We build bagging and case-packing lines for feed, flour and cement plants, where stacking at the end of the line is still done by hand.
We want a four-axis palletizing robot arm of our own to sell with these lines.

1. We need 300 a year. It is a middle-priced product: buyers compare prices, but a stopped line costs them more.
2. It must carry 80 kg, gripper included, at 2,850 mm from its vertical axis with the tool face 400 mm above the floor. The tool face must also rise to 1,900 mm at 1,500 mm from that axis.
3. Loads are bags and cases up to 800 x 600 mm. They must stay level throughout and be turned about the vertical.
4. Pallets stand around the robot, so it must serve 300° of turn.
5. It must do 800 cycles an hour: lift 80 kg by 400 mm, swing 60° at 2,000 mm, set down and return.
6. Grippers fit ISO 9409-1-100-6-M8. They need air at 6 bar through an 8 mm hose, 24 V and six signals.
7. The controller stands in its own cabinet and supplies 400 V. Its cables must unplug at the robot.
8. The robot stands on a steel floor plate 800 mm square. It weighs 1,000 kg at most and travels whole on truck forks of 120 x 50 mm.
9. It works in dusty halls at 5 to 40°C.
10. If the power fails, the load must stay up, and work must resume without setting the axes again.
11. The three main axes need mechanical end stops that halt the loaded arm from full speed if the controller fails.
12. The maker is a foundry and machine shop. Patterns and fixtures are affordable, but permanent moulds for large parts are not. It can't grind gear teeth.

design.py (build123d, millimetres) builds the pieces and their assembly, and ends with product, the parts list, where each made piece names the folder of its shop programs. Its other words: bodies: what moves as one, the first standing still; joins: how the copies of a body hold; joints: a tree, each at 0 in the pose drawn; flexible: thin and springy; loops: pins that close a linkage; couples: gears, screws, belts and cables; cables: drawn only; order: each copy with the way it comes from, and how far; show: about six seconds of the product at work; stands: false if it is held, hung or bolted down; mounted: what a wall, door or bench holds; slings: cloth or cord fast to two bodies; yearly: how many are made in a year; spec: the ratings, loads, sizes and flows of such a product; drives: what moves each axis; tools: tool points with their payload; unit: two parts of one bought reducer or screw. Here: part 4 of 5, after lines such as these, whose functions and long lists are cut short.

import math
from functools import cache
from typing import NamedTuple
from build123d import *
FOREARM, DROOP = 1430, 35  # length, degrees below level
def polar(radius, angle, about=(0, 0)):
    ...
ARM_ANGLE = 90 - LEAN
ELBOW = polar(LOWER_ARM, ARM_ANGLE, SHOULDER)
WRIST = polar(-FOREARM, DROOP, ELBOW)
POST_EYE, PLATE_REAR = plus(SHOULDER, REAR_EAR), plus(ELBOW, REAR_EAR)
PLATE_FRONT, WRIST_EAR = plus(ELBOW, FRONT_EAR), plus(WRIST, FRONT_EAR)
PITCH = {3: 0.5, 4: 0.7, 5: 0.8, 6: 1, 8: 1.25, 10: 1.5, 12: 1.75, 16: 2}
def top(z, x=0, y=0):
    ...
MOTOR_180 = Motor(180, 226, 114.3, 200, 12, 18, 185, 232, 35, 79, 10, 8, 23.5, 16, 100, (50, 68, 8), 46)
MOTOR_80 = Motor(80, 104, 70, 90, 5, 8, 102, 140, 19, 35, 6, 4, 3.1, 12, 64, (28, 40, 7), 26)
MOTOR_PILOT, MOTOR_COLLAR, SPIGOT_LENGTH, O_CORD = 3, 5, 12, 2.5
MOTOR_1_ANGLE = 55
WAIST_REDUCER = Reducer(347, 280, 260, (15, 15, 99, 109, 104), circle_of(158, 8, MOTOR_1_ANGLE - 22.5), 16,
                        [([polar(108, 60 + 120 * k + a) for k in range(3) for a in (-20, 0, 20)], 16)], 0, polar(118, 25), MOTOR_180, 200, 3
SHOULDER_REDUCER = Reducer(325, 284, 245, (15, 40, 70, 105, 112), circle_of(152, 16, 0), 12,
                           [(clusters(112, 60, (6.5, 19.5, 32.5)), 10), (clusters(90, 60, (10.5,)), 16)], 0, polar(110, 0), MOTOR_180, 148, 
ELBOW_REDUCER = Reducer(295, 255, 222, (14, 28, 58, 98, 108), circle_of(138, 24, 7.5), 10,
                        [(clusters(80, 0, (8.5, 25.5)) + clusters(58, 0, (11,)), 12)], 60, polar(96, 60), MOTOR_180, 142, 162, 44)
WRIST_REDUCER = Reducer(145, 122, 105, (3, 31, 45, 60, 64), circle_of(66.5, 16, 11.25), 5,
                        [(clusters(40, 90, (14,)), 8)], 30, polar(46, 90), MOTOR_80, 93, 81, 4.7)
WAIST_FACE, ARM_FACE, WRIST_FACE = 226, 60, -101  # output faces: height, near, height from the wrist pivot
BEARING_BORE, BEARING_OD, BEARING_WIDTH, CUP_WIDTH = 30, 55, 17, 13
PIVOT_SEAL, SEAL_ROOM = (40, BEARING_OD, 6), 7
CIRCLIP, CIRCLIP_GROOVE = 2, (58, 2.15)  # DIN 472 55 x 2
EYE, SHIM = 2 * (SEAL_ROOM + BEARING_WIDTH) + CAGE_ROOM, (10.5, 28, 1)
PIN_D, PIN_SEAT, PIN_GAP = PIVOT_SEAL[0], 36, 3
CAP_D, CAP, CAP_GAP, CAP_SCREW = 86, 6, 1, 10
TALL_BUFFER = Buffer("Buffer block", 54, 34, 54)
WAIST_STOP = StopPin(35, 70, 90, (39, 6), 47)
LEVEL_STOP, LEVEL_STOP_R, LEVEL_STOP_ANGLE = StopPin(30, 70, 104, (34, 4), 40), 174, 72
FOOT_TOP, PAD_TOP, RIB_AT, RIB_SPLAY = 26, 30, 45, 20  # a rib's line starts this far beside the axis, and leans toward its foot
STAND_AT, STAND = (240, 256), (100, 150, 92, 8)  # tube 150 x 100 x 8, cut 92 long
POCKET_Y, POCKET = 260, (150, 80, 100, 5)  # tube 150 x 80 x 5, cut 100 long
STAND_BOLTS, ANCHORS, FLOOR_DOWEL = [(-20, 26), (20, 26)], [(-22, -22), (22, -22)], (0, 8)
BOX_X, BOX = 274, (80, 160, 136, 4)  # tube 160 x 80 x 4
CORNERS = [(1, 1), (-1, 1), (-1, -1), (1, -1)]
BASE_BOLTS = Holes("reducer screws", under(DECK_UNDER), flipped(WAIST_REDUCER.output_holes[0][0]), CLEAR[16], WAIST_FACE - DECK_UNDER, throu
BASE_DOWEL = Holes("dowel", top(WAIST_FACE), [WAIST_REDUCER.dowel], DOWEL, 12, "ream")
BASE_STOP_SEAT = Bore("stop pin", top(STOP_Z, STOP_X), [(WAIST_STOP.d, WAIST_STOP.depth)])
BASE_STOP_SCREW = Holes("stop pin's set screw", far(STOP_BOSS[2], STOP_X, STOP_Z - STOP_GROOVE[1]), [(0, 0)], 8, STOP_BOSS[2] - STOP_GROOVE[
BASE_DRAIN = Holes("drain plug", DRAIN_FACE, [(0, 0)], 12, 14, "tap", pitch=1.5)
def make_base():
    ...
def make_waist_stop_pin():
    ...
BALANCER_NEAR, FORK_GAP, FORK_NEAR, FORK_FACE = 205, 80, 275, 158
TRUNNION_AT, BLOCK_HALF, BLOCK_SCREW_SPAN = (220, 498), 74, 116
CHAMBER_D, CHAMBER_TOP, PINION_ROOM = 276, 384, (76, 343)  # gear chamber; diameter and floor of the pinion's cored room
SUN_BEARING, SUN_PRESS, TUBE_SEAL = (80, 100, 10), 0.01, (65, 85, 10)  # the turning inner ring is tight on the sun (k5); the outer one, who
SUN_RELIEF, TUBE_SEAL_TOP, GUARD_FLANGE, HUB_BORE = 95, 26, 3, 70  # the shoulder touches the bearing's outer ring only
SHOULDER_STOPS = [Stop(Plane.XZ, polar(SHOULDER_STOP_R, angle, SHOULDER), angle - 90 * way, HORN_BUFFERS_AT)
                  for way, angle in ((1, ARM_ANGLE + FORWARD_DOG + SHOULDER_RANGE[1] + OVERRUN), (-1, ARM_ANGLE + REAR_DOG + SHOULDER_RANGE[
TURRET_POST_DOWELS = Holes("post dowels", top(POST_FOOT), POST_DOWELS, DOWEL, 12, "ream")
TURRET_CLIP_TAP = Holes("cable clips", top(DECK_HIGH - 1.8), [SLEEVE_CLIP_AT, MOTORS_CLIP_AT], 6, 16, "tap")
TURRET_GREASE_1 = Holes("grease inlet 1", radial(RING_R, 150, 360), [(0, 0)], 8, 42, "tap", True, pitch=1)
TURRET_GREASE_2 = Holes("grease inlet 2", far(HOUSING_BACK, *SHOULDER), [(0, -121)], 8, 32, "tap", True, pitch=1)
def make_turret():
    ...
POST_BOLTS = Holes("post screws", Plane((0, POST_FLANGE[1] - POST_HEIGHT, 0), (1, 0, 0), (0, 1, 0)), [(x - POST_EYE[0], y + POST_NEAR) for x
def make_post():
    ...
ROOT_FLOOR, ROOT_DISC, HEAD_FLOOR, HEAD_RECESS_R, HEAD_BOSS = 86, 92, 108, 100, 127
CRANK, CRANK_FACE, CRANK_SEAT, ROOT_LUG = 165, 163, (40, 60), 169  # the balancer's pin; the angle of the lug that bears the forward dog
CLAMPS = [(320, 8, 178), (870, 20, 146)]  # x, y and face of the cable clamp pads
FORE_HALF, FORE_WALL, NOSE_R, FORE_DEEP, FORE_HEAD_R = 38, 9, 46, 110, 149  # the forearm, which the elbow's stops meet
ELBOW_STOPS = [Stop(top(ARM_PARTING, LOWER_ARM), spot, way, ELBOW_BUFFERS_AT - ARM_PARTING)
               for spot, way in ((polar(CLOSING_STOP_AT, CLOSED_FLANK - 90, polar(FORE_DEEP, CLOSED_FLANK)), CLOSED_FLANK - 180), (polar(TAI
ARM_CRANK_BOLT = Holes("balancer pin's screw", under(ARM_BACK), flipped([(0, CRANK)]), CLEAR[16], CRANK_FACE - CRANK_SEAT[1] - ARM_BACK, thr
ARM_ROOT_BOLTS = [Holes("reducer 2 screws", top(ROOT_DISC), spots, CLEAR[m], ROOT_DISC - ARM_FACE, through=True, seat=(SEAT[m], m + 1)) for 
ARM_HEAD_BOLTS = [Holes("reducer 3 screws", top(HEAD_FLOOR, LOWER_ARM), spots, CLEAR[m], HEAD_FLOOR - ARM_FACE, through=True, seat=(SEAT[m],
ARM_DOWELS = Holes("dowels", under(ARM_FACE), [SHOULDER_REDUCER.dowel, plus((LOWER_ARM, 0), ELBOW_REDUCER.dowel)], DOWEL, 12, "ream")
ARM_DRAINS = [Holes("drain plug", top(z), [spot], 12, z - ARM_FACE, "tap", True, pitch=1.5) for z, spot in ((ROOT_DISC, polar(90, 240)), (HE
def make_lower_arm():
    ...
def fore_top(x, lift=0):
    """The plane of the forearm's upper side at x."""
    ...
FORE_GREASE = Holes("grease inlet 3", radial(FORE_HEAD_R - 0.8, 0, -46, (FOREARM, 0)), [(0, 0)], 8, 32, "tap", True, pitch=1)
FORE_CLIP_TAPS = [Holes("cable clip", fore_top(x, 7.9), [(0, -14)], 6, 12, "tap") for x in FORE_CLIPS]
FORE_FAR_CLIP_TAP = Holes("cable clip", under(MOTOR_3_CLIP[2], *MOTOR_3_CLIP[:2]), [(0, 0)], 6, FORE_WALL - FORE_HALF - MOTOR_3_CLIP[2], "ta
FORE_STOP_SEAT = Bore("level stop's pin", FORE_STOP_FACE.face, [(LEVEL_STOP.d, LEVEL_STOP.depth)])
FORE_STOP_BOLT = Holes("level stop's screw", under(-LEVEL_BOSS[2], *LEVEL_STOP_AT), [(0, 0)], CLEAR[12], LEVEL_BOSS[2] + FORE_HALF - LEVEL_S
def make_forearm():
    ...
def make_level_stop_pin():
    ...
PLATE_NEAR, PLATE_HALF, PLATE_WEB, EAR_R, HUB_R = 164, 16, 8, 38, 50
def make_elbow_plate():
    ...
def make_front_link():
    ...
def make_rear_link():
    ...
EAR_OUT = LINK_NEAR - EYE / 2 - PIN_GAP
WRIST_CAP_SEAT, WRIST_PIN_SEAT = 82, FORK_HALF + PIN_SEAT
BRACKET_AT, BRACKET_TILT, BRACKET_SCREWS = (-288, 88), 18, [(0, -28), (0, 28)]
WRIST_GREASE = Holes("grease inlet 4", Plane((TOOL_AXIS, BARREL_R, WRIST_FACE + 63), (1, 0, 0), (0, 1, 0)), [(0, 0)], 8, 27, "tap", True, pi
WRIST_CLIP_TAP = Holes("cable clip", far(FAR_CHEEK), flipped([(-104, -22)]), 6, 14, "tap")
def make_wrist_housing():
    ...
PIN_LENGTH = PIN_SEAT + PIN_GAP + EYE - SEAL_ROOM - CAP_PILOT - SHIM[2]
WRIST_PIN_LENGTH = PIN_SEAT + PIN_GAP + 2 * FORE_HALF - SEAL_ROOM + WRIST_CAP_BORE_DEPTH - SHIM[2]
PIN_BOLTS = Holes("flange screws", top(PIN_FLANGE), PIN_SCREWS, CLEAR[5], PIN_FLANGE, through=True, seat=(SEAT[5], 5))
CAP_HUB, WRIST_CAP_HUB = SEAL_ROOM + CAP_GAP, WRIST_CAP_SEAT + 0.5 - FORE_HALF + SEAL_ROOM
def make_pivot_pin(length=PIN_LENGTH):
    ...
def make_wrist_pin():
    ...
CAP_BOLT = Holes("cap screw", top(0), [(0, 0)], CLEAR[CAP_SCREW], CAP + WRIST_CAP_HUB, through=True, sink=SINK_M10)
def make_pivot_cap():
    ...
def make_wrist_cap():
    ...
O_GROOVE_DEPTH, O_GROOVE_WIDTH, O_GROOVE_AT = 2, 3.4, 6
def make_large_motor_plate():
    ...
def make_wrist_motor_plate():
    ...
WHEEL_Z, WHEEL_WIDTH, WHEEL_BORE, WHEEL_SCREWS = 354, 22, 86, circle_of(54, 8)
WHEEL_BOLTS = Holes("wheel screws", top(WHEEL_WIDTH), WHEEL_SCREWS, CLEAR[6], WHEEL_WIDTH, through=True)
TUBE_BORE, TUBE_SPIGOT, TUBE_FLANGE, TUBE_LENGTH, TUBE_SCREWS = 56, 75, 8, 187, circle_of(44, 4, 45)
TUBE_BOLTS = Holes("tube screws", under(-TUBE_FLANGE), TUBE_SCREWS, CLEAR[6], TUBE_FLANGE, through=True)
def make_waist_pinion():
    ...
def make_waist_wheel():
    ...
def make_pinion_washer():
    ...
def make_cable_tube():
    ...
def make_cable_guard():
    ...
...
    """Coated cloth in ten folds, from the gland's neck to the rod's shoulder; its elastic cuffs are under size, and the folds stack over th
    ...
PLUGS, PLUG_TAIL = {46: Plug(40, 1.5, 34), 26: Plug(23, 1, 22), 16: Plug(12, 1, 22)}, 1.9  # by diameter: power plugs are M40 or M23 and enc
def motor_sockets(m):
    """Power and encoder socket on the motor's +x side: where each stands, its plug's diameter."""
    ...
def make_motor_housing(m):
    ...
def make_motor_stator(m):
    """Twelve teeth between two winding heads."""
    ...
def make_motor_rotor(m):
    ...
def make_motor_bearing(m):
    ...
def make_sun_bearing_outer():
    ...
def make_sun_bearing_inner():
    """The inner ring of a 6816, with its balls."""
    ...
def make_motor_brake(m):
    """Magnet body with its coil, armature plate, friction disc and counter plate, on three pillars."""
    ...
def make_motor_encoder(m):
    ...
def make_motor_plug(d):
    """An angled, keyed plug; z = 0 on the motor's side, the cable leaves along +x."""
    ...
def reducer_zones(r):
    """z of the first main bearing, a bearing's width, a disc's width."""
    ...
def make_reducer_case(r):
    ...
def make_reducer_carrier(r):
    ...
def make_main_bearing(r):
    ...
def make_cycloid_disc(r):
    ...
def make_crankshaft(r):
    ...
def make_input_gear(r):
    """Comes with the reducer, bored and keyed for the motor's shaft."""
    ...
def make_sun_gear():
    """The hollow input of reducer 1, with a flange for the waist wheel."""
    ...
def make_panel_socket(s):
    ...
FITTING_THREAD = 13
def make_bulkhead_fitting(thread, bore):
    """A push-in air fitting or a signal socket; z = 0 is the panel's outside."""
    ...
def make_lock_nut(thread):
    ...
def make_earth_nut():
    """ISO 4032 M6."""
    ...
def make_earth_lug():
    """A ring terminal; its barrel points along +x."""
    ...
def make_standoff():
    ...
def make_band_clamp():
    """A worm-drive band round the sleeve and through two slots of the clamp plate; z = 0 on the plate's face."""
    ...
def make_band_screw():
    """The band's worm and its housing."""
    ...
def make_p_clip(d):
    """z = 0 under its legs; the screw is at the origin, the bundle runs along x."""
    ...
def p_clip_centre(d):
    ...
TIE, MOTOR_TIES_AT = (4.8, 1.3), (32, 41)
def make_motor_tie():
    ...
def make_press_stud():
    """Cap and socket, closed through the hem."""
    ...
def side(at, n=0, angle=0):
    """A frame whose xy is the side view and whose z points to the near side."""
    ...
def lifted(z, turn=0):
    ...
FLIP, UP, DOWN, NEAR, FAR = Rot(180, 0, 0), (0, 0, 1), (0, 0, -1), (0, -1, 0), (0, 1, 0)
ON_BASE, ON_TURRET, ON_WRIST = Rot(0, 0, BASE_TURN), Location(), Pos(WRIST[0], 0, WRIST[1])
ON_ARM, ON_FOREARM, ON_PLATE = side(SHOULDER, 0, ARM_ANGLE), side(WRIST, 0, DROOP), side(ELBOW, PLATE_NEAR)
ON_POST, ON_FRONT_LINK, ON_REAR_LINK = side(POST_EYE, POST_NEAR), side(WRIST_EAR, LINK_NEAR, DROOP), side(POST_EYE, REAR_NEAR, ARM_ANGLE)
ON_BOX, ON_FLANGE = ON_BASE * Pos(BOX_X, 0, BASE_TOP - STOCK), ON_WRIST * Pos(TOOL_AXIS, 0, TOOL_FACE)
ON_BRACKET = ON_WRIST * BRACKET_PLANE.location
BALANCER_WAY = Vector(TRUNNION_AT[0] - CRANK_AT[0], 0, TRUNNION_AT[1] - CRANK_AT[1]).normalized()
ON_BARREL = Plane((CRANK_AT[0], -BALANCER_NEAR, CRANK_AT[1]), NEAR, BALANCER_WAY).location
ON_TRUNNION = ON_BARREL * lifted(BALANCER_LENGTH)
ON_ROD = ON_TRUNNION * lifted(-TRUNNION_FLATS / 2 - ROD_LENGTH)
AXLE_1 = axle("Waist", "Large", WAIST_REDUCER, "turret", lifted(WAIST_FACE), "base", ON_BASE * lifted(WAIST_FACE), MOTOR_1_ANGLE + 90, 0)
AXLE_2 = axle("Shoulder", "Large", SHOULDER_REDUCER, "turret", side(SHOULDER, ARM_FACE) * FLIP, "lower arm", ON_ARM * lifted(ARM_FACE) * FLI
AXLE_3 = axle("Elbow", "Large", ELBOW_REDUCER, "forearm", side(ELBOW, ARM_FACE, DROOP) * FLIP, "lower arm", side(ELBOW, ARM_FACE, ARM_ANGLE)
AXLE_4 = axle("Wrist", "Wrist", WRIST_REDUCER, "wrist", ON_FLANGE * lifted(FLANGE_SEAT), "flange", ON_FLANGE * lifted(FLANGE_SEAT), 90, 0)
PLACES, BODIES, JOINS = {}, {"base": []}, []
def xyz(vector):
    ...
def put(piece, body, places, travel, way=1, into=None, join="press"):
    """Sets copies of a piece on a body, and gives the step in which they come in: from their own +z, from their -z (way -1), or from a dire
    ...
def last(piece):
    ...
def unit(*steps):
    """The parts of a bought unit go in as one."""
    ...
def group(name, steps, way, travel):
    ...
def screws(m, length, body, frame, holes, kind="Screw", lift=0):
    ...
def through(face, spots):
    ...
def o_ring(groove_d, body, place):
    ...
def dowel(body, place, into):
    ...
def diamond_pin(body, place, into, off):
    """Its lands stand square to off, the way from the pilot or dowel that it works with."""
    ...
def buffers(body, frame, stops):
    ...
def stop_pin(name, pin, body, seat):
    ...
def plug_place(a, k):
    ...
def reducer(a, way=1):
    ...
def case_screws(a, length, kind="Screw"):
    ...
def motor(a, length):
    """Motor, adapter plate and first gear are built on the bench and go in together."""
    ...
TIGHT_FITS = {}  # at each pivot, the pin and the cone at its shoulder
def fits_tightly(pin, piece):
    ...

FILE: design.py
def eye(pin, link, eye_body, pin_body, width=EYE):
    """Circlips, bearings and seals go into an eye from both sides; pin is the frame of the pin that follows."""
    faces = [pin * lifted(-PIN_SEAT - PIN_GAP), pin * lifted(-PIN_SEAT - PIN_GAP - width) * FLIP]
    seat = -SEAL_ROOM - BEARING_WIDTH
    steps = [{"put": put("Circlip", eye_body, [face * lifted(seat - CIRCLIP) for face in faces], 0)["put"], "in_place": "opened"}]
    for face in faces:
        steps += [unit(put("Bearing cup", eye_body, face * lifted(seat), 30, into=link), put("Bearing cone", pin_body, face * lifted(seat), 0)),
                  put("Pivot seal", eye_body, face * lifted(-0.5) * FLIP, 10, -1, link)]
        if face is faces[0]:
            fits_tightly(pin, "Bearing cone")
    return steps


def pin(frame, body, kind="Pivot pin"):
    steps = [put(kind, body, frame, WRIST_PIN_LENGTH + 5 if kind == "Wrist pin" else PIN_LENGTH + 5), screws(5, 12, body, frame, PIN_BOLTS, "Painted screw")]
    fits_tightly(frame, kind)
    return steps


def cap(frame, body):
    face = frame * lifted(-PIN_SEAT - PIN_GAP - EYE - CAP_GAP - CAP) * FLIP
    return [put("Bearing shim", body, frame * lifted(-PIN_LENGTH) * FLIP, 15), put("Pivot cap", body, face, 15), screws(CAP_SCREW, 35, body, face, CAP_BOLT, "Sunk screw")]


def clip(d, body, seat, turn):
    return [put("Clip spacer", body, seat, 6), put(f"P-clip {d}", body, seat * lifted(CLIP_SPACER, turn), 20), screws(6, 16, body, seat, through(top(CLIP_SPACER + 2), [(0, 0)]))]


def nipple(body, frame, holes):
    return put("Grease nipple", body, frame * holes.places()[0], 12)


CLIP_SPACER = 4
EAR_SEAT = PLATE_NEAR + PIN_SEAT / 2
FRONT_PIN, REAR_PIN, POST_PIN = side(PLATE_FRONT, EAR_SEAT), side(PLATE_REAR, EAR_SEAT, 90), ON_REAR_LINK * lifted(PIN_SEAT / 2, 90)
ELBOW_PIN, EAR_PIN, WRIST_PIN = side(ELBOW, HEAD_BOSS - PIN_SEAT, ARM_ANGLE) * FLIP, side(WRIST_EAR, EAR_OUT - PIN_SEAT) * FLIP, side(WRIST, -WRIST_PIN_SEAT) * FLIP
ON_WRIST_CAP = WRIST_PIN * lifted(-PIN_SEAT - PIN_GAP - 2 * FORE_HALF + SEAL_ROOM - WRIST_CAP_HUB - CAP) * FLIP
ON_LID, ON_CRANK_PIN = ON_BOX * lifted(BOX[2]), ON_ARM * Pos(0, CRANK, CRANK_FACE)
ON_EARTH = ON_BOX * Plane((BOX[0] / 2 - BOX[3], *EARTH_AT), UP, (-1, 0, 0)).location
ON_BOARD = ON_LID * lifted(-STANDOFF) * FLIP
# Each clip: the size of its bundle, its body, its seat, and how it is turned about its screw
SLEEVE_CLIP, MOTORS_CLIP = [(d, "turret", seat, turn) for d, seat, turn in zip((SLEEVE_D, THIN_SLEEVE_D), TURRET_CLIP_TAP.places(), (-90, -70))]
FOREARM_CLIPS = [(THIN_SLEEVE_D, "forearm", ON_FOREARM * holes.places()[0], 0) for holes in FORE_CLIP_TAPS]
ELBOW_CLIP = SLEEVE_D, "forearm", ON_FOREARM * FORE_FAR_CLIP_TAP.places()[0], DROOP - 90
WRIST_CLIP = THIN_SLEEVE_D, "wrist", ON_WRIST * WRIST_CLIP_TAP.places()[0], 0
CLAMPS_2 = [ON_ARM * Pos(x, y, z) for x, y, z in CLAMPS]
TOOL_FITTINGS = [ON_BRACKET * Plane((BRACKET_TO, y, z), z_dir=(1, 0, 0)).location for y, z, _ in FITTINGS]


def base_steps():
    steps = [put("Base", "base", ON_BASE, 10), diamond_pin("base", ON_BASE * BASE_DOWEL.places()[0], "Base-1", WAIST_REDUCER.dowel), put("Drain plug", "base", ON_BASE * BASE_DRAIN.places()[0], 20)]
    for i, j in CORNERS:
        stand = ON_BASE * Pos(i * STAND_AT[0], j * STAND_AT[1], PAD_TOP) * Rot(0, 0, 90 - 90 * j)
        steps += group(f"fork pocket {i} {j}", [put("Pocket stand", "base", stand, 10),
                                                put("Fork pocket", "base", stand * Pos(0, POCKET_Y - STAND_AT[1], STAND[1]), 10, into=last("Pocket stand"), join="weld")], UP, 20)
        steps.append(put("Hexagon bolt", "base", [stand * Pos(*spot, STAND[3]) for spot in STAND_BOLTS], 40))
    lid = [put("Box lid", "base", ON_LID, 10),
           put("Standoff", "base", [ON_LID * Pos(*spot, -STANDOFF) for spot in BOARD_SCREWS], 10, -1),
           screws(3, 8, "base", ON_LID, through(top(LID), BOARD_SCREWS)),
           put("Battery board", "base", ON_BOARD, 10),
           screws(3, 6, "base", ON_BOARD, through(top(BOARD[2]), BOARD_SCREWS))]
    rear = ON_BOX * BOX_REAR.location
    return steps + [*stop_pin("Waist", WAIST_STOP, "base", ON_BASE * BASE_STOP_SEAT.face.location),
                    put("Set screw", "base", ON_BASE * BASE_STOP_SCREW.places(SET_SCREW - BASE_STOP_SCREW.depth)[0], 100),
                    *group("box", [put("Connector box", "base", ON_BOX, 10), put("Tie bar", "base", ON_BOX, 10, -1, "Connector box-1", "weld")], UP, 20),
                    screws(6, 16, "base", ON_BOX, TIE_BAR_BOLTS),
                    *[put(name + " socket", "base", rear * Pos(*socket.at), 20) for name, socket in SOCKETS.items()],
                    screws(4, 10, "base", ON_BOX, BOX_HOLES[0], lift=4),
                    put("Air fitting", "base", rear * Pos(*AIR_INLET_AT), 20),
                    screws(6, 16, "base", ON_BOX, BOX_HOLES[2]),
                    put("Earth lock washer", "base", ON_EARTH, 14), put("Earth lug", "base", ON_EARTH * lifted(EARTH_WASHER), 14), put("Earth nut", "base", ON_EARTH * lifted(EARTH_WASHER + EARTH_LUG), 14),
                    *group("lid", lid, UP, 30),
                    screws(6, 150, "base", ON_LID, through(top(LID), LID_HOLES[0][1]))]


def turret_steps():
    wheel, sun_bearing, post_pins = lifted(WHEEL_Z, MOTOR_1_ANGLE), lifted(CHAMBER_TOP + 2), TURRET_POST_DOWELS.places()
    drive = [*reducer(AXLE_1),
             put("Waist wheel", "centre gear", wheel, 50),
             screws(6, 30, "centre gear", wheel, WHEEL_BOLTS),
             # The bearing is pressed on by its inner ring, while a mandrel through the carrier's bore backs the sun.
             unit(put("Sun bearing inner", "centre gear", sun_bearing, 15, into="Waist reducer sun-1"), put("Sun bearing outer", "turret", sun_bearing, 0)),
             *group("cable tube", [put("Cable tube", "base", AXLE_1.carrier, 10), o_ring(TUBE_SPIGOT - 2 * O_GROOVE_DEPTH, "base", AXLE_1.carrier * lifted(O_GROOVE_AT))], DOWN, 200),
             screws(6, 16, "base", AXLE_1.carrier, TUBE_BOLTS)]
    return [put("Turret", "turret", ON_TURRET, 10),
            put("Cable guard", "turret", lifted(CHAMBER_TOP + TUBE_SEAL_TOP), 110, -1),
            put("Tube seal", "turret", lifted(CHAMBER_TOP + TUBE_SEAL_TOP) * FLIP, 90, into="Turret-1"),
            *group("waist reducer", drive, DOWN, 110),
            case_screws(AXLE_1, 100, "Painted screw"),
            dowel("turret", post_pins[0], "Turret-1"), diamond_pin("turret", post_pins[1], "Turret-1", (1, 0)),
            *group("post", [put("Post", "turret", ON_POST, 10), *eye(POST_PIN, "Post-1", "turret", "rear link")], UP, 20),
            screws(10, 40, "turret", ON_POST, POST_BOLTS, "Painted sunk screw"),
            nipple("turret", ON_TURRET, TURRET_GREASE_1), nipple("turret", ON_TURRET, TURRET_GREASE_2),
            *buffers("turret", ON_TURRET, SHOULDER_STOPS), *clip(*SLEEVE_CLIP), *clip(*MOTORS_CLIP)]


def lower_arm_steps():
    body = "lower arm"
    steps = [put("Lower arm", body, ON_ARM, 10),
             *[diamond_pin(body, ON_ARM * place, "Lower arm-1", r.dowel) for place, r in zip(ARM_DOWELS.places(), (SHOULDER_REDUCER, ELBOW_REDUCER))], *pin(ELBOW_PIN, body),
             *[put("Drain plug", body, ON_ARM * holes.places()[0], 20) for holes in ARM_DRAINS],
             put("Balancer pin", body, ON_CRANK_PIN, CRANK_SEAT[1] + 5, into="Lower arm-1"), screws(16, 55, body, ON_ARM, ARM_CRANK_BOLT), *buffers(body, ON_ARM, ELBOW_STOPS)]
    for place in CLAMPS_2:
        bands = [place * Pos(x, SLEEVE_AT, CLAMP_PLATE) for x in BANDS_AT]
        steps += [put("Clamp plate", body, place, 10), screws(6, 16, body, place, CLAMP_PLATE_BOLTS),
                  {"put": put("Band clamp", body, bands, 0, into=last("Clamp plate"), join="clamp")["put"], "in_place": "threaded"}, put("Band screw", body, bands, 25)]
    return steps


def forearm_steps():
    return [put("Forearm", "forearm", ON_FOREARM, 10), *eye(WRIST_PIN, "Forearm-1", "forearm", "wrist", 2 * FORE_HALF),
            *group("elbow reducer", reducer(AXLE_3), NEAR, 70), case_screws(AXLE_3, 50, "Painted screw"), nipple("forearm", ON_FOREARM, FORE_GREASE), *motor(AXLE_3, 50),
            *stop_pin("Level", LEVEL_STOP, "forearm", ON_FOREARM * FORE_STOP_SEAT.face.location), screws(12, 30, "forearm", ON_FOREARM, FORE_STOP_BOLT),
            *[step for each in (*FOREARM_CLIPS, ELBOW_CLIP) for step in clip(*each)]]


def wrist_steps():
    bracket = [put("Tool line bracket", "wrist", ON_BRACKET, 10)]
    for name, place in zip(("Air", "Signal"), TOOL_FITTINGS):
        bracket += [put(name + " fitting", "wrist", place, 20), put(name + " lock nut", "wrist", place * lifted(-BRACKET - 3), 12, -1)]
    flange = [put("Tool flange", "flange", ON_FLANGE, 10), diamond_pin("flange", ON_FLANGE * FLANGE_DOWEL.places()[0], "Tool flange-1", WRIST_REDUCER.dowel),
              put("Drain plug", "flange", ON_FLANGE * FLANGE_DRAIN.places()[0], 25)]
    return [put("Wrist housing", "wrist", ON_WRIST, 10), *group("wrist reducer", reducer(AXLE_4), DOWN, 50), case_screws(AXLE_4, 25), nipple("wrist", ON_WRIST, WRIST_GREASE),
            *group("tool flange", flange, DOWN, 20), screws(8, 40, "flange", ON_FLANGE, FLANGE_BOLTS),
            *motor(AXLE_4, 30), *group("bracket", bracket, FAR, 10), screws(6, 16, "wrist", ON_BRACKET, through(top(BRACKET), BRACKET_SCREWS)), *clip(*WRIST_CLIP)]


def plug_seal(shoulder):
    """The back-up ring lies on the side away from the gas."""
    groove = shoulder * lifted(PLUG_GROOVE)
    return [{"put": put("Back-up ring", "barrel", groove, 0)["put"], "in_place": "opened"}, o_ring(BACK_UP[0], "barrel", groove * lifted(BACK_UP[2] + O_GROOVE_WIDTH / 2))]


def balancer_steps():
    tip = ON_BARREL * lifted(BARREL_TO - PLUG_LENGTH)
    gland = [put("Balancer gland", "barrel", ON_BARREL, 10),
             put("Guide bush", "barrel", tip * lifted(1), 25, -1, "Balancer gland-1"),
             {"put": put("Rod seal", "barrel", [tip * lifted(z + ROD_SEAL[2] / 2 + 0.5) * FLIP for z in ROD_SEALS_AT], 0)["put"], "in_place": "opened"},
             {"put": put("Rod wiper", "barrel", tip * lifted(WIPER_AT - WIPER[2] / 2), 0)["put"], "in_place": "opened"},
             *plug_seal(ON_BARREL * lifted(BARREL_TO) * FLIP)]
    head = [put("Balancer head", "barrel", ON_BARREL, 10), *plug_seal(ON_BARREL * lifted(BARREL_FROM)),
            *[put("Eye bush", "barrel", ON_BARREL * Rot(0, turn, 0) * lifted(HEAD_FLATS / 2 - EYE_BUSH[2]), 30, into="Balancer head-1") for turn in (90, -90)],
            *[put(name, "barrel", ON_BARREL * port.places()[0], 20) for name, port in zip(("Charging valve", "Pressure gauge", "Burst plug"), (HEAD_VALVE, *HEAD_PORTS))]]
    piston, washer = ON_ROD * lifted(-PISTON), ON_TRUNNION * lifted(TRUNNION_FLATS / 2)
    steps = [put("Balancer rod", "rod", ON_ROD, 10), *group("gland", gland, BALANCER_WAY, ROD_LENGTH + TRUNNION_FLATS),
             put("Balancer piston", "rod", piston, 10, -1), screws(12, 30, "rod", piston, PISTON_HOLES[0]),
             put("Balancer barrel", "barrel", ON_BARREL, 90, -1), *group("head", head, -BALANCER_WAY, 45),
             put("Gaiter", "barrel", ON_BARREL, 260, into="Balancer gland-1", join="clamp"),
             {"put": put("Gaiter clip", "barrel", ON_BARREL * lifted(GLAND_END - GAITER_CLIP[2] - 1), 0, into="Gaiter-1", join="clamp")["put"], "in_place": "opened"},
             put("Trunnion", "rod", ON_TRUNNION * Rot(0, 90, 0), 65, BALANCER_WAY),
             put("Rod washer", "rod", washer, 10), screws(12, 30, "rod", washer, ROD_WASHER_BOLT)]
    for way in (1, -1):
        block = side(TRUNNION_AT, BALANCER_NEAR + way * (FORK_GAP + BLOCK) / 2)
        outer = (block if way > 0 else block * FLIP) * lifted(BLOCK / 2)
        steps += group(f"bearing block {way}", [put("Bearing block", "turret", block, 10), put("Pivot bush", "turret", outer * lifted(-BLOCK), 30, -1, last("Bearing block")),
                                                put("Block cap", "turret", outer, 10, into=last("Bearing block"))], (0, -way, 0), 35)
    return steps


def along(angle):
    return math.cos(math.radians(angle)), 0, math.sin(math.radians(angle))


# Cap screws are class 12.9 and countersunk ones 10.9. All, and the balancer's head and gland, are set with thread-locking adhesive.
# The reducers' output faces, the elbow pin's flange and the screws in the motors' shafts are closed with liquid gasket. Neither is drawn
ORDER = [
    *group("foot", base_steps(), UP, 10),
    *group("turret", turret_steps(), UP, 20),
    screws(16, 55, "base", ON_BASE, BASE_BOLTS),
    *motor(AXLE_1, 50),
    *group("shoulder reducer", reducer(AXLE_2), NEAR, 80),
    case_screws(AXLE_2, 50, "Painted screw"),
    *motor(AXLE_2, 50),
    *group("lower arm", lower_arm_steps(), NEAR, 15),
    *[screws(m, 40, "lower arm", ON_ARM, holes, "Painted screw") for m, holes in zip((10, 16), ARM_ROOT_BOLTS)],
    *group("forearm", forearm_steps(), FAR, 40),
    screws(12, 55, "lower arm", ON_ARM, *ARM_HEAD_BOLTS, "Painted screw"),
    *group("wrist", wrist_steps(), along(180 + DROOP), 110),
    *pin(WRIST_PIN, "wrist", "Wrist pin"),
    *group("wrist cap", [put("Wrist cap", "wrist", ON_WRIST_CAP, 10), put("Bearing shim", "wrist", WRIST_PIN * lifted(-WRIST_PIN_LENGTH) * FLIP, 40, -1)], NEAR, 60),
    screws(CAP_SCREW, 45, "wrist", ON_WRIST_CAP, CAP_BOLT, "Sunk screw"),
    *group("elbow plate", [put("Elbow plate", "elbow plate", ON_PLATE, 10), *eye(ELBOW_PIN, "Elbow plate-1", "elbow plate", "lower arm")], NEAR, 50),
    *cap(ELBOW_PIN, "lower arm"),
    *group("rear link", [put("Rear link", "rear link", ON_REAR_LINK, 10), *eye(REAR_PIN, "Rear link-1", "rear link", "elbow plate")], along(0), 110),
    *pin(POST_PIN, "rear link"), *cap(POST_PIN, "rear link"), *pin(REAR_PIN, "elbow plate"), *cap(REAR_PIN, "elbow plate"),
    *group("front link", [put("Front link", "front link", ON_FRONT_LINK, 10), *eye(FRONT_PIN, "Front link-1", "front link", "elbow plate"), *eye(EAR_PIN, "Front link-1", "front link", "wrist")], along(90 + DROOP), 110),
    *pin(FRONT_PIN, "elbow plate"), *cap(FRONT_PIN, "elbow plate"), *pin(EAR_PIN, "wrist"), *cap(EAR_PIN, "wrist"),
    put("Thrust washer", "lower arm", ON_CRANK_PIN * lifted(CRANK_COLLAR[1]), 65),
    {"group": "balancer", "steps": balancer_steps()},
    {"put": ["@balancer"], "turn": {"at": xyz(ON_BARREL.position), "axis": NEAR, "angle": 17}, "from": NEAR, "travel": 120},
    *[screws(12, 60, "turret", block, BLOCK_BOLTS) for block in PLACES["Bearing block"]],
    put("Balancer cap", "lower arm", ON_CRANK_PIN * lifted(CRANK_PIN), 10), screws(12, 30, "lower arm", ON_CRANK_PIN * lifted(CRANK_PIN), CRANK_CAP_BOLT),
]
JOINS += [[*pair, "press"] for pair in TIGHT_FITS.values()]


# ---------------------------------------------------------------- cable ways: (body, point) or (body, point, direction)
def at(body, frame, point, heading=None):
    origin = (frame * Pos(*point)).position
    return (body, origin) if heading is None else (body, origin, (frame * Pos(*point) * Pos(*heading)).position - origin)


def in_world(body, *points):
    return [at(body, ON_TURRET, point) for point in points]

def strand(way, u=0, v=0):
    """The points of a cable that lies (u, v) off the middle of a way."""
    points, across = [], Vector(1, 0, 0)
    for k, (body, point, *heading) in enumerate(way):
        legs = [(b[1] - a[1]).normalized() for a, b in zip(way[max(k - 1, 0):k + 1], way[max(k, 1):k + 2])]
        ahead = (heading[0] if heading else sum(legs, Vector())).normalized()
        across = (across - ahead * across.dot(ahead)).normalized()
        points.append((body, point + across * u + ahead.cross(across) * v, ahead))
    return points


def cable(d, finish, *ways):
    return {"d": d, "finish": finish, "through": [[body, xyz(point), xyz(ahead)] for body, point, ahead in strand([p for way in ways for p in way])]}


def to_plug(a, k):
    d = motor_sockets(a.reducer.motor)[k][1]
    return [at(a.case_body, plug_place(a, k), (PLUG_TAIL * d, 0, PLUGS[d].rise), (-1, 0, 0))]


def from_box(y, z, drop):
    """From the back of a socket down through the window in the base's nose."""
    return [at("base", ON_BOX, (BOX[0] / 2 - 14, y, z), (-1, 0, 0)), at("base", ON_BOX, (drop, y, -14), DOWN)]


def in_clip(each, heading):
    d, body, seat, turn = each
    return [at(body, seat * lifted(CLIP_SPACER, turn), p_clip_centre(d), heading)]


# The harness is fixed on both sides of each joint, and lies loose between. Its loops are 800 long at the shoulder, 1,530 at the elbow and 500 at the wrist;
# the widest spans that the joints make of them are 600, 1,200 and 350.
ALONG, BACK = (1, 0, 0), (-1, 0, 0)
UNDER_BASE = [at("base", ON_BASE, (160, 0, 62), BACK), at("base", ON_BASE, (75, 0, 62), BACK), at("base", ON_BASE, (0, 0, 140), UP), at("base", ON_BASE, (0, 0, 220), UP), at("turret", ON_TURRET, (0, 0, 416), UP)]
ACROSS_DECK = [at("turret", ON_TURRET, (-31, 58, 468), (-0.55, 1, 0)), *in_clip(MOTORS_CLIP, BACK)]
OFF_TURRET = [at("turret", ON_TURRET, (-12, -45, 478), (-0.4, -1, 0)), *in_clip(SLEEVE_CLIP, ALONG), *in_world("turret", (-62, -225, 452), (-100, -362, 520))]
UP_THE_ARM = [*in_world("lower arm", (-140, -420, 680), (-140, -350, 792), (-92, -240, 832)),
              *[at("lower arm", clamp, (x, SLEEVE_AT, CLAMP_PLATE + BAND_R), ALONG) for clamp in CLAMPS_2 for x in BANDS_AT],
              *in_world("lower arm", (226, -205, 1597), (241, -235, 1743), (231, -235, 1874)), *in_world("elbow plate", (186, -210, 1978), (149, -145, 2080), (121, -70, 2152))]
TO_ELBOW_MOTOR = [*in_world("elbow plate", (140, 0, 2188), (205, 70, 2176)), *in_world("forearm", (243, 105, 2090), (278, 122, 1985), (252, 112, 1895), (186, 88, 1810)),
                  *in_clip(ELBOW_CLIP, BACK), *in_world("forearm", (168, 124, 1586), (240, 222, 1578))]
DOWN_TO_FOREARM = [*in_world("elbow plate", (108, -4, 2156)), *in_world("forearm", (120, 16, 2070), (176, 12, 1950), (172, 10, 1880))]
SAG_AT, SAG, ASIDE = range(970, 240, -60), (31, 32, 32, 29, 25, 21, 18, 17, 17, 17, 18, 22, 28), 10  # along the forearm; the sleeve's height over it; toward its far side
ALONG_FOREARM = [at("forearm", ON_FOREARM, (1260, 144, -ASIDE)), at("forearm", ON_FOREARM, (1130, 126, -ASIDE)), *in_clip(FOREARM_CLIPS[1], BACK),
                 *[at("forearm", ON_FOREARM * fore_top(x).location, (0, ASIDE, lift)) for x, lift in zip(SAG_AT, SAG)], *in_clip(FOREARM_CLIPS[0], BACK)]
WRIST_LOOP = [at("forearm", ON_FOREARM, (70, 86, -ASIDE)), *[at("wrist", ON_WRIST, point) for point in ((-52, 58, 96), (-44, 140, 70), (-38, 160, 10))], *in_clip(WRIST_CLIP, BACK)]
TO_THE_ELBOW = UNDER_BASE + OFF_TURRET + UP_THE_ARM
TO_THE_WRIST = TO_THE_ELBOW + DOWN_TO_FOREARM + ALONG_FOREARM + WRIST_LOOP


def to_fitting(k, z):
    return [at("wrist", ON_WRIST, point) for point in ((-215, 112, -6), (-272, 66, z - 40), (-270, 0, z))] + [at("wrist", TOOL_FITTINGS[k], (0, 0, -FITTING_THREAD), UP)]


def to_wrist_motor(k):
    return [at("wrist", plug_place(AXLE_4, k), (90 + 25 * k, 0, 44), (-1, 0, -0.8)), *to_plug(AXLE_4, k)]


def beside(way, off):
    """The same way, moved aside."""
    return [(body, point + off, ahead) for body, point, ahead in strand(way)]


def ties(d, way):
    """A tie drawn tight round a sleeve at each of these points."""
    turns = [(*polar(d / 2, angle), 0) for angle in range(0, 361, 45)]
    return [cable(TIE_D, "black plastic", [at(body, Plane(point, z_dir=ahead).location, (x, y, z), (-y, x, 0)) for x, y, z in turns]) for body, point, ahead in way]


SLEEVE_CLOTH, SEAM_D, TIE_D, POWER_D = "#626b6c fabric", 4, 4, 15
POWER_Z, SIGNAL_Z = (socket.at[1] for socket in SOCKETS.values())
SLEEVE, THIN_SLEEVE = strand(OFF_TURRET + UP_THE_ARM + TO_ELBOW_MOTOR), strand(UP_THE_ARM[-1:] + DOWN_TO_FOREARM + ALONG_FOREARM + WRIST_LOOP)
SEAM = beside(ALONG_FOREARM, Vector(3, -THIN_SLEEVE_D / 2 + 1, -5))  # the cloth's hem, closed by press studs
ARCH_SEAM = beside(UP_THE_ARM[-4:], Vector(-21, 0, -12))
ORDER += [{"put": put("Motor tie", "wrist", [AXLE_4.motor * lifted(z) for z in MOTOR_TIES_AT], 0, into="Wrist motor housing-1", join="tie")["put"], "in_place": "tied"},
          put("Press stud", "forearm", [Plane(point, z_dir=NEAR).location for _, point, _ in SEAM[5:-1]], 10)]
CABLES = [
    cable(POWER_D, "orange rubber", from_box(2, POWER_Z, -18), strand(UNDER_BASE, 0, 18), strand(ACROSS_DECK, 8, 0), in_world("turret", (-59, 144, 450), (-35, 176, 474)), to_plug(AXLE_1, 0)),
    cable(7, "black rubber", from_box(6, SIGNAL_Z, -29), strand(UNDER_BASE, 14, 15), strand(ACROSS_DECK, 0, 10.5), in_world("turret", (-66, 165, 437), (-22, 208, 478), (6, 207, 550)), to_plug(AXLE_1, 1)),
    cable(POWER_D, "orange rubber", from_box(-42, POWER_Z, -18), strand(UNDER_BASE, 0, -18), strand(ACROSS_DECK, -8, 0), in_world("turret", (-98, 140, 459), (-173, 132, 546)), to_plug(AXLE_2, 0)),
    cable(7, "black rubber", from_box(-8, SIGNAL_Z, -29), strand(UNDER_BASE, -14, 14), strand(ACROSS_DECK, 0, -10.5), in_world("turret", (-105, 165, 482), (-148, 215, 560)), to_plug(AXLE_2, 1)),
    cable(POWER_D, "orange rubber", from_box(-14, POWER_Z, -18), strand(TO_THE_ELBOW + TO_ELBOW_MOTOR, 15, 0), to_plug(AXLE_3, 0)),
    cable(7, "black rubber", from_box(-20, SIGNAL_Z, -29), strand(TO_THE_ELBOW + TO_ELBOW_MOTOR, -15, 0), to_plug(AXLE_3, 1)),
    cable(9, "orange rubber", from_box(-28, POWER_Z, -14), strand(TO_THE_WRIST, -6, 4.5), to_wrist_motor(0)),
    cable(7, "black rubber", from_box(-32, SIGNAL_Z, -29), strand(TO_THE_WRIST, 3.5, 5), to_wrist_motor(1)),
    cable(8, "black plastic", from_box(*AIR_INLET_AT, -10), strand(TO_THE_WRIST, 3.5, -4), to_fitting(0, 100)),
    cable(6, "black rubber", from_box(-43, SIGNAL_Z, -29), strand(TO_THE_WRIST, -5.5, -4.5), to_fitting(1, 66)),
    # The battery's lead is long enough to lay the lid beside the box while the cell is changed.
    cable(4, "black rubber", [at("base", ON_BOARD, (*BOARD_OUTLET, BOARD[2] + 7), UP), *[at("base", ON_BOX, point) for point in ((-16, -44, 76), (-4, -56, 44), (8, -58, 76), (4, -48, SIGNAL_Z + 2))],
                              at("base", ON_BOX, (BOX[0] / 2 - 14, -38, SIGNAL_Z + 9), ALONG)]),
    cable(4, "#9bb52a plastic", [at("base", ON_BOX, (BOX[0] / 2 - 14, 11, POWER_Z + 11), BACK), at("base", ON_BOX, (8, 26, EARTH_AT[1] + 12), (0, 0.6, 1)), at("base", ON_BOX, (18, 46, EARTH_AT[1] + 38), (1, 0.5, 0)),
                                 at("base", ON_EARTH, (19, 0, EARTH_WASHER + 2.8), BACK)]),
    cable(SLEEVE_D, SLEEVE_CLOTH, SLEEVE),
    cable(THIN_SLEEVE_D, SLEEVE_CLOTH, THIN_SLEEVE),
    cable(SEAM_D, "black fabric", SEAM),
    cable(SEAM_D, "black fabric", ARCH_SEAM),
    *ties(SLEEVE_D, SLEEVE[:1] + SLEEVE[-13:-9] + SLEEVE[-8:-6]),
    *ties(THIN_SLEEVE_D, THIN_SLEEVE[1:3]),
]


def copies(name, piece):
    return [place * piece for place in PLACES[name]]


if __name__ == "__main__":
    assembly = Compound(children=[
        *copies("Base", make_base()),  # Base
        *copies("Dowel", make_dowel()),  # Dowel
        *copies("Diamond pin", make_diamond_pin()),  # Diamond pin
        *copies("Drain plug", make_screw_plug()),  # Drain plug
        *copies("Pocket stand", make_pocket_stand()),  # Pocket stand
        *copies("Fork pocket", make_fork_pocket()),  # Fork pocket
        *copies("Hexagon bolt", make_hexagon_bolt()),  # Hexagon bolt
        *copies("Box lid", make_box_lid()),  # Box lid
        *copies("Standoff", make_standoff()),  # Standoff
        *copies("Battery board", make_battery_board()),  # Battery board
        *copies("Tie bar", make_tie_bar()),  # Tie bar
        *copies("Connector box", make_connector_box()),  # Connector box
        *copies("Power socket", make_panel_socket(SOCKETS["Power"])),  # Power socket
        *copies("Signal socket", make_panel_socket(SOCKETS["Signal"])),  # Signal socket
        *copies("Air fitting", make_bulkhead_fitting(14, 8)),  # Air fitting
        *copies("Earth lock washer", make_ring(6.4, 11, EARTH_WASHER)),  # Earth lock washer
        *copies("Earth lug", make_earth_lug()),  # Earth lug
        *copies("Earth nut", make_earth_nut()),  # Earth nut
        *copies("Waist stop pin", make_waist_stop_pin()),  # Waist stop pin
        *copies("Waist buffer", make_ring(*WAIST_STOP.sleeve)),  # Waist buffer
        *copies("Level stop pin", make_level_stop_pin()),  # Level stop pin
        *copies("Level buffer", make_ring(*LEVEL_STOP.sleeve)),  # Level buffer
        *copies("Set screw", make_set_screw()),  # Set screw
        *copies("Waist reducer case", make_reducer_case(WAIST_REDUCER)),  # Waist reducer case
        *copies("Waist reducer carrier", make_reducer_carrier(WAIST_REDUCER)),  # Waist reducer carrier
        *copies("Waist reducer main bearing", make_main_bearing(WAIST_REDUCER)),  # Waist reducer main bearing
        *copies("Waist reducer disc", make_cycloid_disc(WAIST_REDUCER)),  # Waist reducer disc
        *copies("Waist reducer crank", make_crankshaft(WAIST_REDUCER)),  # Waist reducer crank
        *copies("Waist reducer sun", make_sun_gear()),  # Waist reducer sun
        *copies("Waist wheel", make_waist_wheel()),  # Waist wheel
        *copies("Cable tube", make_cable_tube()),  # Cable tube
        *copies("Cable guard", make_cable_guard()),  # Cable guard
        *copies("Turret", make_turret()),  # Turret
        *copies("Tube seal", make_shaft_seal(*TUBE_SEAL)),  # Tube seal
        *copies("Sun bearing outer", make_sun_bearing_outer()),  # Sun bearing outer
        *copies("Sun bearing inner", make_sun_bearing_inner()),  # Sun bearing inner
        *copies("Post", make_post()),  # Post
        *copies("Circlip", make_circlip()),  # Circlip
        *copies("Bearing cup", make_bearing_cup()),  # Bearing cup
        *copies("Bearing cone", make_bearing_cone()),  # Bearing cone
        *copies("Pivot seal", make_shaft_seal(*PIVOT_SEAL)),  # Pivot seal
        *copies("Bearing shim", make_ring(*SHIM)),  # Bearing shim
        *copies("Grease nipple", make_grease_nipple()),  # Grease nipple
        *copies("Clip spacer", make_ring(6.4, 12, CLIP_SPACER)),  # Clip spacer
        *copies("P-clip 46", make_p_clip(46)),  # P-clip 46
        *copies("Large motor plate", make_large_motor_plate()),  # Large motor plate
        *copies("Large motor seal", make_shaft_seal(*MOTOR_180.seal)),  # Large motor seal
        *copies("Large motor housing", make_motor_housing(MOTOR_180)),  # Large motor housing
        *copies("Large motor stator", make_motor_stator(MOTOR_180)),  # Large motor stator
        *copies("Large motor rotor", make_motor_rotor(MOTOR_180)),  # Large motor rotor
        *copies("Large motor bearing", make_motor_bearing(MOTOR_180)),  # Large motor bearing
        *copies("Large motor brake", make_motor_brake(MOTOR_180)),  # Large motor brake
        *copies("Large motor encoder", make_motor_encoder(MOTOR_180)),  # Large motor encoder
        *copies("Waist pinion", make_waist_pinion()),  # Waist pinion
        *copies("Pinion washer", make_pinion_washer()),  # Pinion washer
        *copies("Motor plug 46", make_motor_plug(46)),  # Motor plug 46
        *copies("Motor plug 26", make_motor_plug(26)),  # Motor plug 26
        *copies("Motor plug 16", make_motor_plug(16)),  # Motor plug 16
        *copies("Shoulder reducer case", make_reducer_case(SHOULDER_REDUCER)),  # Shoulder reducer case
        *copies("Shoulder reducer carrier", make_reducer_carrier(SHOULDER_REDUCER)),  # Shoulder reducer carrier
        *copies("Shoulder reducer main bearing", make_main_bearing(SHOULDER_REDUCER)),  # Shoulder reducer main bearing
        *copies("Shoulder reducer disc", make_cycloid_disc(SHOULDER_REDUCER)),  # Shoulder reducer disc
        *copies("Shoulder reducer crank", make_crankshaft(SHOULDER_REDUCER)),  # Shoulder reducer crank
        *copies("Shoulder reducer input gear", make_input_gear(SHOULDER_REDUCER)),  # Shoulder reducer input gear
        *copies("Lower arm", make_lower_arm()),  # Lower arm
        *copies("Pivot pin", make_pivot_pin()),  # Pivot pin
        *copies("Buffer block", make_buffer(TALL_BUFFER)),  # Buffer block
        *copies("Clamp plate", make_clamp_plate()),  # Clamp plate
        *copies("Band clamp", make_band_clamp()),  # Band clamp
        *copies("Band screw", make_band_screw()),  # Band screw
        *copies("Forearm", make_forearm()),  # Forearm
        *copies("Elbow reducer case", make_reducer_case(ELBOW_REDUCER)),  # Elbow reducer case
        *copies("Elbow reducer carrier", make_reducer_carrier(ELBOW_REDUCER)),  # Elbow reducer carrier
        *copies("Elbow reducer main bearing", make_main_bearing(ELBOW_REDUCER)),  # Elbow reducer main bearing
        *copies("Elbow reducer disc", make_cycloid_disc(ELBOW_REDUCER)),  # Elbow reducer disc
        *copies("Elbow reducer crank", make_crankshaft(ELBOW_REDUCER)),  # Elbow reducer crank
        *copies("Elbow reducer input gear", make_input_gear(ELBOW_REDUCER)),  # Elbow reducer input gear
        *copies("P-clip 32", make_p_clip(32)),  # P-clip 32
        *copies("Tool line bracket", make_tool_line_bracket()),  # Tool line bracket
        *copies("Air lock nut", make_lock_nut(14)),  # Air lock nut
        *copies("Signal fitting", make_bulkhead_fitting(16, 6)),  # Signal fitting
        *copies("Signal lock nut", make_lock_nut(16)),  # Signal lock nut
        *copies("Tool flange", make_tool_flange()),  # Tool flange
        *copies("Wrist housing", make_wrist_housing()),  # Wrist housing
        *copies("Wrist reducer case", make_reducer_case(WRIST_REDUCER)),  # Wrist reducer case
        *copies("Wrist reducer carrier", make_reducer_carrier(WRIST_REDUCER)),  # Wrist reducer carrier
        *copies("Wrist reducer main bearing", make_main_bearing(WRIST_REDUCER)),  # Wrist reducer main bearing
        *copies("Wrist reducer disc", make_cycloid_disc(WRIST_REDUCER)),  # Wrist reducer disc
        *copies("Wrist reducer crank", make_crankshaft(WRIST_REDUCER)),  # Wrist reducer crank
        *copies("Wrist motor plate", make_wrist_motor_plate()),  # Wrist motor plate
        *copies("Wrist motor seal", make_shaft_seal(*MOTOR_80.seal)),  # Wrist motor seal
        *copies("Wrist motor housing", make_motor_housing(MOTOR_80)),  # Wrist motor housing
        *copies("Wrist motor stator", make_motor_stator(MOTOR_80)),  # Wrist motor stator
        *copies("Wrist motor rotor", make_motor_rotor(MOTOR_80)),  # Wrist motor rotor
        *copies("Wrist motor bearing", make_motor_bearing(MOTOR_80)),  # Wrist motor bearing
        *copies("Wrist motor brake", make_motor_brake(MOTOR_80)),  # Wrist motor brake
        *copies("Wrist motor encoder", make_motor_encoder(MOTOR_80)),  # Wrist motor encoder
        *copies("Wrist reducer input gear", make_input_gear(WRIST_REDUCER)),  # Wrist reducer input gear
        *copies("Wrist pin", make_wrist_pin()),  # Wrist pin
        *copies("Wrist cap", make_wrist_cap()),  # Wrist cap
        *copies("Elbow plate", make_elbow_plate()),  # Elbow plate
        *copies("Pivot cap", make_pivot_cap()),  # Pivot cap
        *copies("Rear link", make_rear_link()),  # Rear link
        *copies("Front link", make_front_link()),  # Front link
        *copies("Balancer gland", make_balancer_gland()),  # Balancer gland
        *copies("Guide bush", make_bush(*GUIDE_BUSH)),  # Guide bush
        *copies("Rod seal", make_rod_seal()),  # Rod seal
        *copies("Rod wiper", make_rod_wiper()),  # Rod wiper
        *copies("Balancer head", make_balancer_head()),  # Balancer head
        *copies("Pivot bush", make_bush(*BUSH)),  # Pivot bush
        *copies("Block cap", make_block_cap()),  # Block cap
        *copies("Back-up ring", make_ring(*BACK_UP)),  # Back-up ring
        *copies("Eye bush", make_bush(*EYE_BUSH)),  # Eye bush
        *copies("Charging valve", make_charging_valve()),  # Charging valve
        *copies("Pressure gauge", make_gauge()),  # Pressure gauge
        *copies("Burst plug", make_burst_plug()),  # Burst plug
        *copies("Balancer rod", make_balancer_rod()),  # Balancer rod
        *copies("Balancer piston", make_balancer_piston()),  # Balancer piston
        *copies("Balancer barrel", make_balancer_barrel()),  # Balancer barrel
        *copies("Gaiter", make_gaiter()),  # Gaiter
        *copies("Gaiter clip", make_ring(*GAITER_CLIP)),  # Gaiter clip
        *copies("Trunnion", make_trunnion()),  # Trunnion
        *copies("Rod washer", make_rod_washer()),  # Rod washer
        *copies("Bearing block", make_bearing_block()),  # Bearing block
        *copies("Thrust washer", make_thrust_washer()),  # Thrust washer
        *copies("Balancer pin", make_balancer_pin()),  # Balancer pin
        *copies("Balancer cap", make_balancer_cap()),  # Balancer cap
        *copies("Motor tie", make_motor_tie()),  # Motor tie
        *copies("Press stud", make_press_stud()),  # Press stud
        *copies("O-ring 118", make_o_ring(118)),  # O-ring 118
        *copies("O-ring 251", make_o_ring(251)),  # O-ring 251
        *copies("O-ring 276", make_o_ring(276)),  # O-ring 276
        *copies("O-ring 280", make_o_ring(280)),  # O-ring 280
        *copies("O-ring 56", make_o_ring(56)),  # O-ring 56
        *copies("O-ring 60", make_o_ring(60)),  # O-ring 60
        *copies("O-ring 71", make_o_ring(71)),  # O-ring 71
        *copies("O-ring 96", make_o_ring(96)),  # O-ring 96
        *copies("Painted screw M5x12", make_cap_screw(5, 12)),  # Painted screw M5x12
        *copies("Painted screw M10x40", make_cap_screw(10, 40)),  # Painted screw M10x40
        *copies("Painted screw M10x50", make_cap_screw(10, 50)),  # Painted screw M10x50
        *copies("Painted screw M12x50", make_cap_screw(12, 50)),  # Painted screw M12x50
        *copies("Painted screw M12x55", make_cap_screw(12, 55)),  # Painted screw M12x55
        *copies("Painted screw M16x40", make_cap_screw(16, 40)),  # Painted screw M16x40
        *copies("Painted screw M16x100", make_cap_screw(16, 100)),  # Painted screw M16x100
        *copies("Painted sunk screw M10x40", make_sunk_screw(10, 40)),  # Painted sunk screw M10x40
        *copies("Screw M3x6", make_cap_screw(3, 6)),  # Screw M3x6
        *copies("Screw M3x8", make_cap_screw(3, 8)),  # Screw M3x8
        *copies("Screw M4x10", make_cap_screw(4, 10)),  # Screw M4x10
        *copies("Screw M4x70", make_cap_screw(4, 70)),  # Screw M4x70
        *copies("Screw M5x25", make_cap_screw(5, 25)),  # Screw M5x25
        *copies("Screw M5x30", make_cap_screw(5, 30)),  # Screw M5x30
        *copies("Screw M6x16", make_cap_screw(6, 16)),  # Screw M6x16
        *copies("Screw M6x20", make_cap_screw(6, 20)),  # Screw M6x20
        *copies("Screw M6x30", make_cap_screw(6, 30)),  # Screw M6x30
        *copies("Screw M6x150", make_cap_screw(6, 150)),  # Screw M6x150
        *copies("Screw M8x40", make_cap_screw(8, 40)),  # Screw M8x40
        *copies("Screw M8x80", make_cap_screw(8, 80)),  # Screw M8x80
        *copies("Screw M8x90", make_cap_screw(8, 90)),  # Screw M8x90
        *copies("Screw M12x30", make_cap_screw(12, 30)),  # Screw M12x30
        *copies("Screw M12x50", make_cap_screw(12, 50)),  # Screw M12x50
        *copies("Screw M12x60", make_cap_screw(12, 60)),  # Screw M12x60
        *copies("Screw M16x55", make_cap_screw(16, 55)),  # Screw M16x55
        *copies("Sunk screw M8x35", make_sunk_screw(8, 35)),  # Sunk screw M8x35
        *copies("Sunk screw M10x35", make_sunk_screw(10, 35)),  # Sunk screw M10x35
        *copies("Sunk screw M10x45", make_sunk_screw(10, 45)),  # Sunk screw M10x45
    ])

# ---------------------------------------------------------------- the product
ORANGE, BLACK, BLACKENED, IRON = "#e87614 paint", "black paint", "blackened steel", "ductile iron"


def made(material, finish, *names):
    return {name: {"folder": name.lower().replace(" ", "_"), "material": material, "finish": finish} for name in names}


def bought(name, material, finish, grams, *threads):
    return {"bought": name, "material": material, "finish": finish, "grams": round(grams, 1), **({"threads": list(threads)} if threads else {})}


def thread(male, d, start, end, spot=(0, 0), pitch=None):
    return {"male": male, "d": d, "pitch": pitch or PITCH[d], "from": xyz((*spot, start)), "to": xyz((*spot, end))}


def motor_pieces(size, m, name, finish):
    tip, grams = -m.shaft_length, 1000 * m.kg
    sockets = [{**thread(True, PLUGS[d].thread, 0, 0, pitch=PLUGS[d].pitch), "from": xyz(face.offset(2).origin), "to": xyz(face.offset(10).origin)} for face, d in motor_sockets(m)]
    return {f"{size} motor housing": bought(name, "aluminium", finish, 0.21 * grams, *sockets),
            f"{size} motor stator": bought(name, "steel", "copper", 0.417 * grams),
            f"{size} motor rotor": bought(name, "steel", "steel", 0.22 * grams, thread(False, m.end_screw, tip, tip + 2.5 * m.end_screw)),
            f"{size} motor bearing": bought(name, "steel", "steel", 0.0065 * grams),
            f"{size} motor brake": bought(name, "steel", "zinc steel", 0.13 * grams),
            f"{size} motor encoder": bought(name, "plastic", "black plastic", 0.01 * grams),
            f"{size} motor seal": bought("shaft seal DIN 3760 A {} x {} x {}, FKM".format(*m.seal), "rubber FKM", "brown rubber", m.seal[0] / 2)}


def reducer_pieces(a, name, finish):
    r, grams = a.reducer, 1000 * a.reducer.kg
    taps = [thread(False, m, 0, reducer_zones(r)[0] - 2, spot) for spots, m in r.output_holes + [(TUBE_SCREWS, 6)] * (r is WAIST_REDUCER) for spot in spots]
    sun = [thread(False, 6, WHEEL_Z - WAIST_FACE, WHEEL_Z - WAIST_FACE - 9, spot) for spot in WHEEL_SCREWS]
    return {f"{a.name} reducer case": bought(name, "steel", finish, 0.3 * grams),
            f"{a.name} reducer carrier": bought(name, "steel", "steel", 0.46 * grams, *taps),
            f"{a.name} reducer main bearing": bought(name, "steel", "steel", 0.02 * grams),
            f"{a.name} reducer disc": bought(name, "steel", "steel", 0.065 * grams),
            f"{a.name} reducer crank": bought(name, "steel", "steel", 0.017 * grams),
            **({"Waist reducer sun": bought(name, "steel", "steel", 0.02 * grams, *sun)} if r is WAIST_REDUCER else {f"{a.name} reducer input gear": bought(name, "steel", "steel", 0.02 * grams)})}


def standard_pieces():
    pieces = {}
    for name in PLACES:
        kind, size = name.rsplit(" ", 1) if " " in name else (name, "")
        if kind in ("Screw", "Painted screw", "Sunk screw", "Painted sunk screw"):
            pieces[name] = {"bought": ("ISO10642 " if "sunk" in kind.lower() else "ISO4762 ") + size, "finish": ORANGE if "Painted" in kind else BLACKENED}
        elif kind == "O-ring":
            pieces[name] = {"bought": f"ORING {size}x{O_CORD}" + ", 90 Shore A" * (size == f"{BACK_UP[0]}"), "material": "rubber NBR"}
    return pieces


def hinge(name, on, moves, point, axis, **more):
    return {"name": name, "type": "hinge", "on": on, "moves": moves, "at": xyz(point), "axis": xyz(axis), **more}


def pivot(point, n=0):
    return point[0], -n, point[1]


def rotor_hinge(a):
    name = a.name.lower() + " rotor"
    return hinge(name, a.case_body, name, a.motor.position, a.motor.z_axis.direction)


def drive(joint, a, copy, rated, peak, speed):
    return {"joint": joint, "by": [f"{a.size} motor stator-{copy}", f"{a.size} motor rotor-{copy}"], "rated": rated, "peak": peak, "speed": speed, "brake": True}


def gearing(a, joint, sign):
    return {"follows": a.name.lower() + " rotor", "drive": joint, "ratio": sign * a.reducer.ratio, "between": [a.name + " reducer input gear-1", a.name + " reducer crank-1"], "unit": True}


SERVO = "AC servo motor {} with 24 V holding brake of {} N m, winding thermistor and absolute encoder"
TAPER_BEARING, SUN_BEARING_NAME = "taper roller bearing 32006, 30 x 55 x 17", "ball bearing 6816-2RS C3, 80 x 100 x 10"  # the sun's stands above the gear room's grease, and is greased for life
GAS_BAR, GAS_IN, GAS_BEHIND_PISTON = 227, ON_BARREL * Pos(22, 0, VALVE_AT), ON_BARREL * Pos(24, 0, ROD_FROM + 1.5)
HOSE_CLIP = "worm-drive hose clip 12 x 50-70"
PLUG_THREADS = [thread(True, PLUG_THREAD, z + way * PLUG_RELIEF, z + way * PLUG_THREADED, pitch=PLUG_PITCH) for z, way in ((BARREL_FROM, 1), (BARREL_TO, -1))]
BARREL_THREADS = [thread(False, PLUG_THREAD, z, z + way * BARREL_MOUTH[1][1], pitch=PLUG_PITCH) for z, way in ((BARREL_FROM, 1), (BARREL_TO, -1))]

product = {
    "name": "Four-axis palletizing robot, 80 kg",
    "yearly": 300,
    "pieces": {
        **made(IRON, ORANGE, "Base", "Turret", "Post", "Lower arm", "Forearm", "Elbow plate", "Front link", "Rear link", "Wrist housing"),
        **made("mild steel S235", ORANGE, "Pocket stand", "Fork pocket"),
        **made("mild steel S235", BLACK, "Connector box", "Box lid", "Clamp plate", "Tool line bracket", "Tie bar"),
        **made("alloy steel 42CrMo4", ORANGE, "Pivot pin", "Wrist pin", "Waist stop pin", "Level stop pin"),
        **made("alloy steel 42CrMo4", BLACKENED, "Trunnion", "Balancer pin"),
        **made("steel C45", BLACKENED, "Pivot cap", "Wrist cap", "Tool flange", "Large motor plate", "Wrist motor plate", "Bearing block", "Rod washer", "Balancer cap"),
        **made("steel C45", "steel", "Pinion washer", "Cable tube"),
        **made("steel C45", "chrome", "Balancer rod"),
        **made("alloy steel 42CrMo4", "steel", "Waist pinion", "Waist wheel"),
        **made("acetal (POM)", "black plastic", "Cable guard"),
        **made("phosphor bronze", "bronze", "Balancer piston", "Thrust washer"),
        **made("FR4", "green", "Battery board"),
        "Balancer head": {"folder": "balancer_head", "material": "steel C45", "finish": BLACKENED, "threads": PLUG_THREADS[:1]},
        "Balancer gland": {"folder": "balancer_gland", "material": "steel C45", "finish": BLACKENED, "threads": PLUG_THREADS[1:]},
        "Balancer barrel": {"folder": "balancer_barrel", "material": "structural steel S355", "finish": BLACK, "threads": BARREL_THREADS},
        **motor_pieces("Large", MOTOR_180, SERVO.format("180, 400 V 4.4 kW 28.4 N m 16 A, 3,000 rpm at most,", 43), BLACK),
        **motor_pieces("Wrist", MOTOR_80, SERVO.format("80, 400 V 750 W 2.4 N m", 3), "aluminium"),
        **reducer_pieces(AXLE_1, "hollow cycloidal reducer 200C, 34.86:1, 1960 N m", ORANGE),
        **reducer_pieces(AXLE_2, "cycloidal reducer 320E, 171:1, 3136 N m", ORANGE),
        **reducer_pieces(AXLE_3, "cycloidal reducer 380N, 162:1, 3724 N m", ORANGE),
        **reducer_pieces(AXLE_4, "cycloidal reducer 20E, 81:1, 167 N m", "grey steel"),
        "Bearing cup": bought(TAPER_BEARING, "steel", "steel", 60),
        "Bearing cone": bought(TAPER_BEARING, "steel", "steel", 110),
        "Sun bearing outer": bought(SUN_BEARING_NAME, "steel", "steel", 72),
        "Sun bearing inner": bought(SUN_BEARING_NAME, "steel", "steel", 78),
        "Bearing shim": bought("shim pack 10.5 x 28, 0.3 to 1.8 in steps of 0.02", "steel", "steel", 4),
        "Circlip": {**bought("internal circlip DIN 472 55 x 2", "spring steel", BLACKENED, 8), "flexible": True},
        "Pivot seal": bought("shaft seal DIN 3760 A 40 x 55 x 6, NBR", "rubber NBR", "black rubber", 12),
        "Tube seal": bought("shaft seal DIN 3760 A 65 x 85 x 10, FKM", "rubber FKM", "brown rubber", 45),
        "Pivot bush": bought("wrapped bush 30 x 34 x 25, PTFE lined", "steel", "bronze", 38),
        "Eye bush": bought("wrapped bush 40 x 44 x 25, PTFE lined", "steel", "bronze", 50),
        "Guide bush": bought("wrapped bush 35 x 39 x 20, PTFE lined", "steel", "bronze", 35),
        "Block cap": bought("sealing cap DIN 443 34", "steel", BLACKENED, 9),
        "Back-up ring": {**bought("back-up ring 56 x 60 x 1.4, scarf cut", "PTFE", "white plastic", 1.1), "flexible": True},
        "Rod seal": bought("rod seal 35 x 45 x 7, polyurethane", "TPU", "blue plastic", 5),
        "Rod wiper": bought("rod wiper 35 x 43 x 4, polyurethane", "TPU", "blue plastic", 2),
        "Gaiter": bought("rod gaiter 58 / 35, coated cloth", "fabric", "black fabric", 60),
        "Gaiter clip": {**bought("stepless ear clamp 62 x 7", "stainless steel", "stainless steel", 9), "flexible": True},
        "Charging valve": bought("nitrogen charging valve M8 x 1 with bonded seal", "steel", "zinc steel", 12, thread(True, 8, 0, -9, pitch=1)),
        "Pressure gauge": bought("miniature pressure gauge 400 bar, M8 x 1 with bonded seal", "steel", BLACKENED, 16, thread(True, 8, 0, -9, pitch=1)),
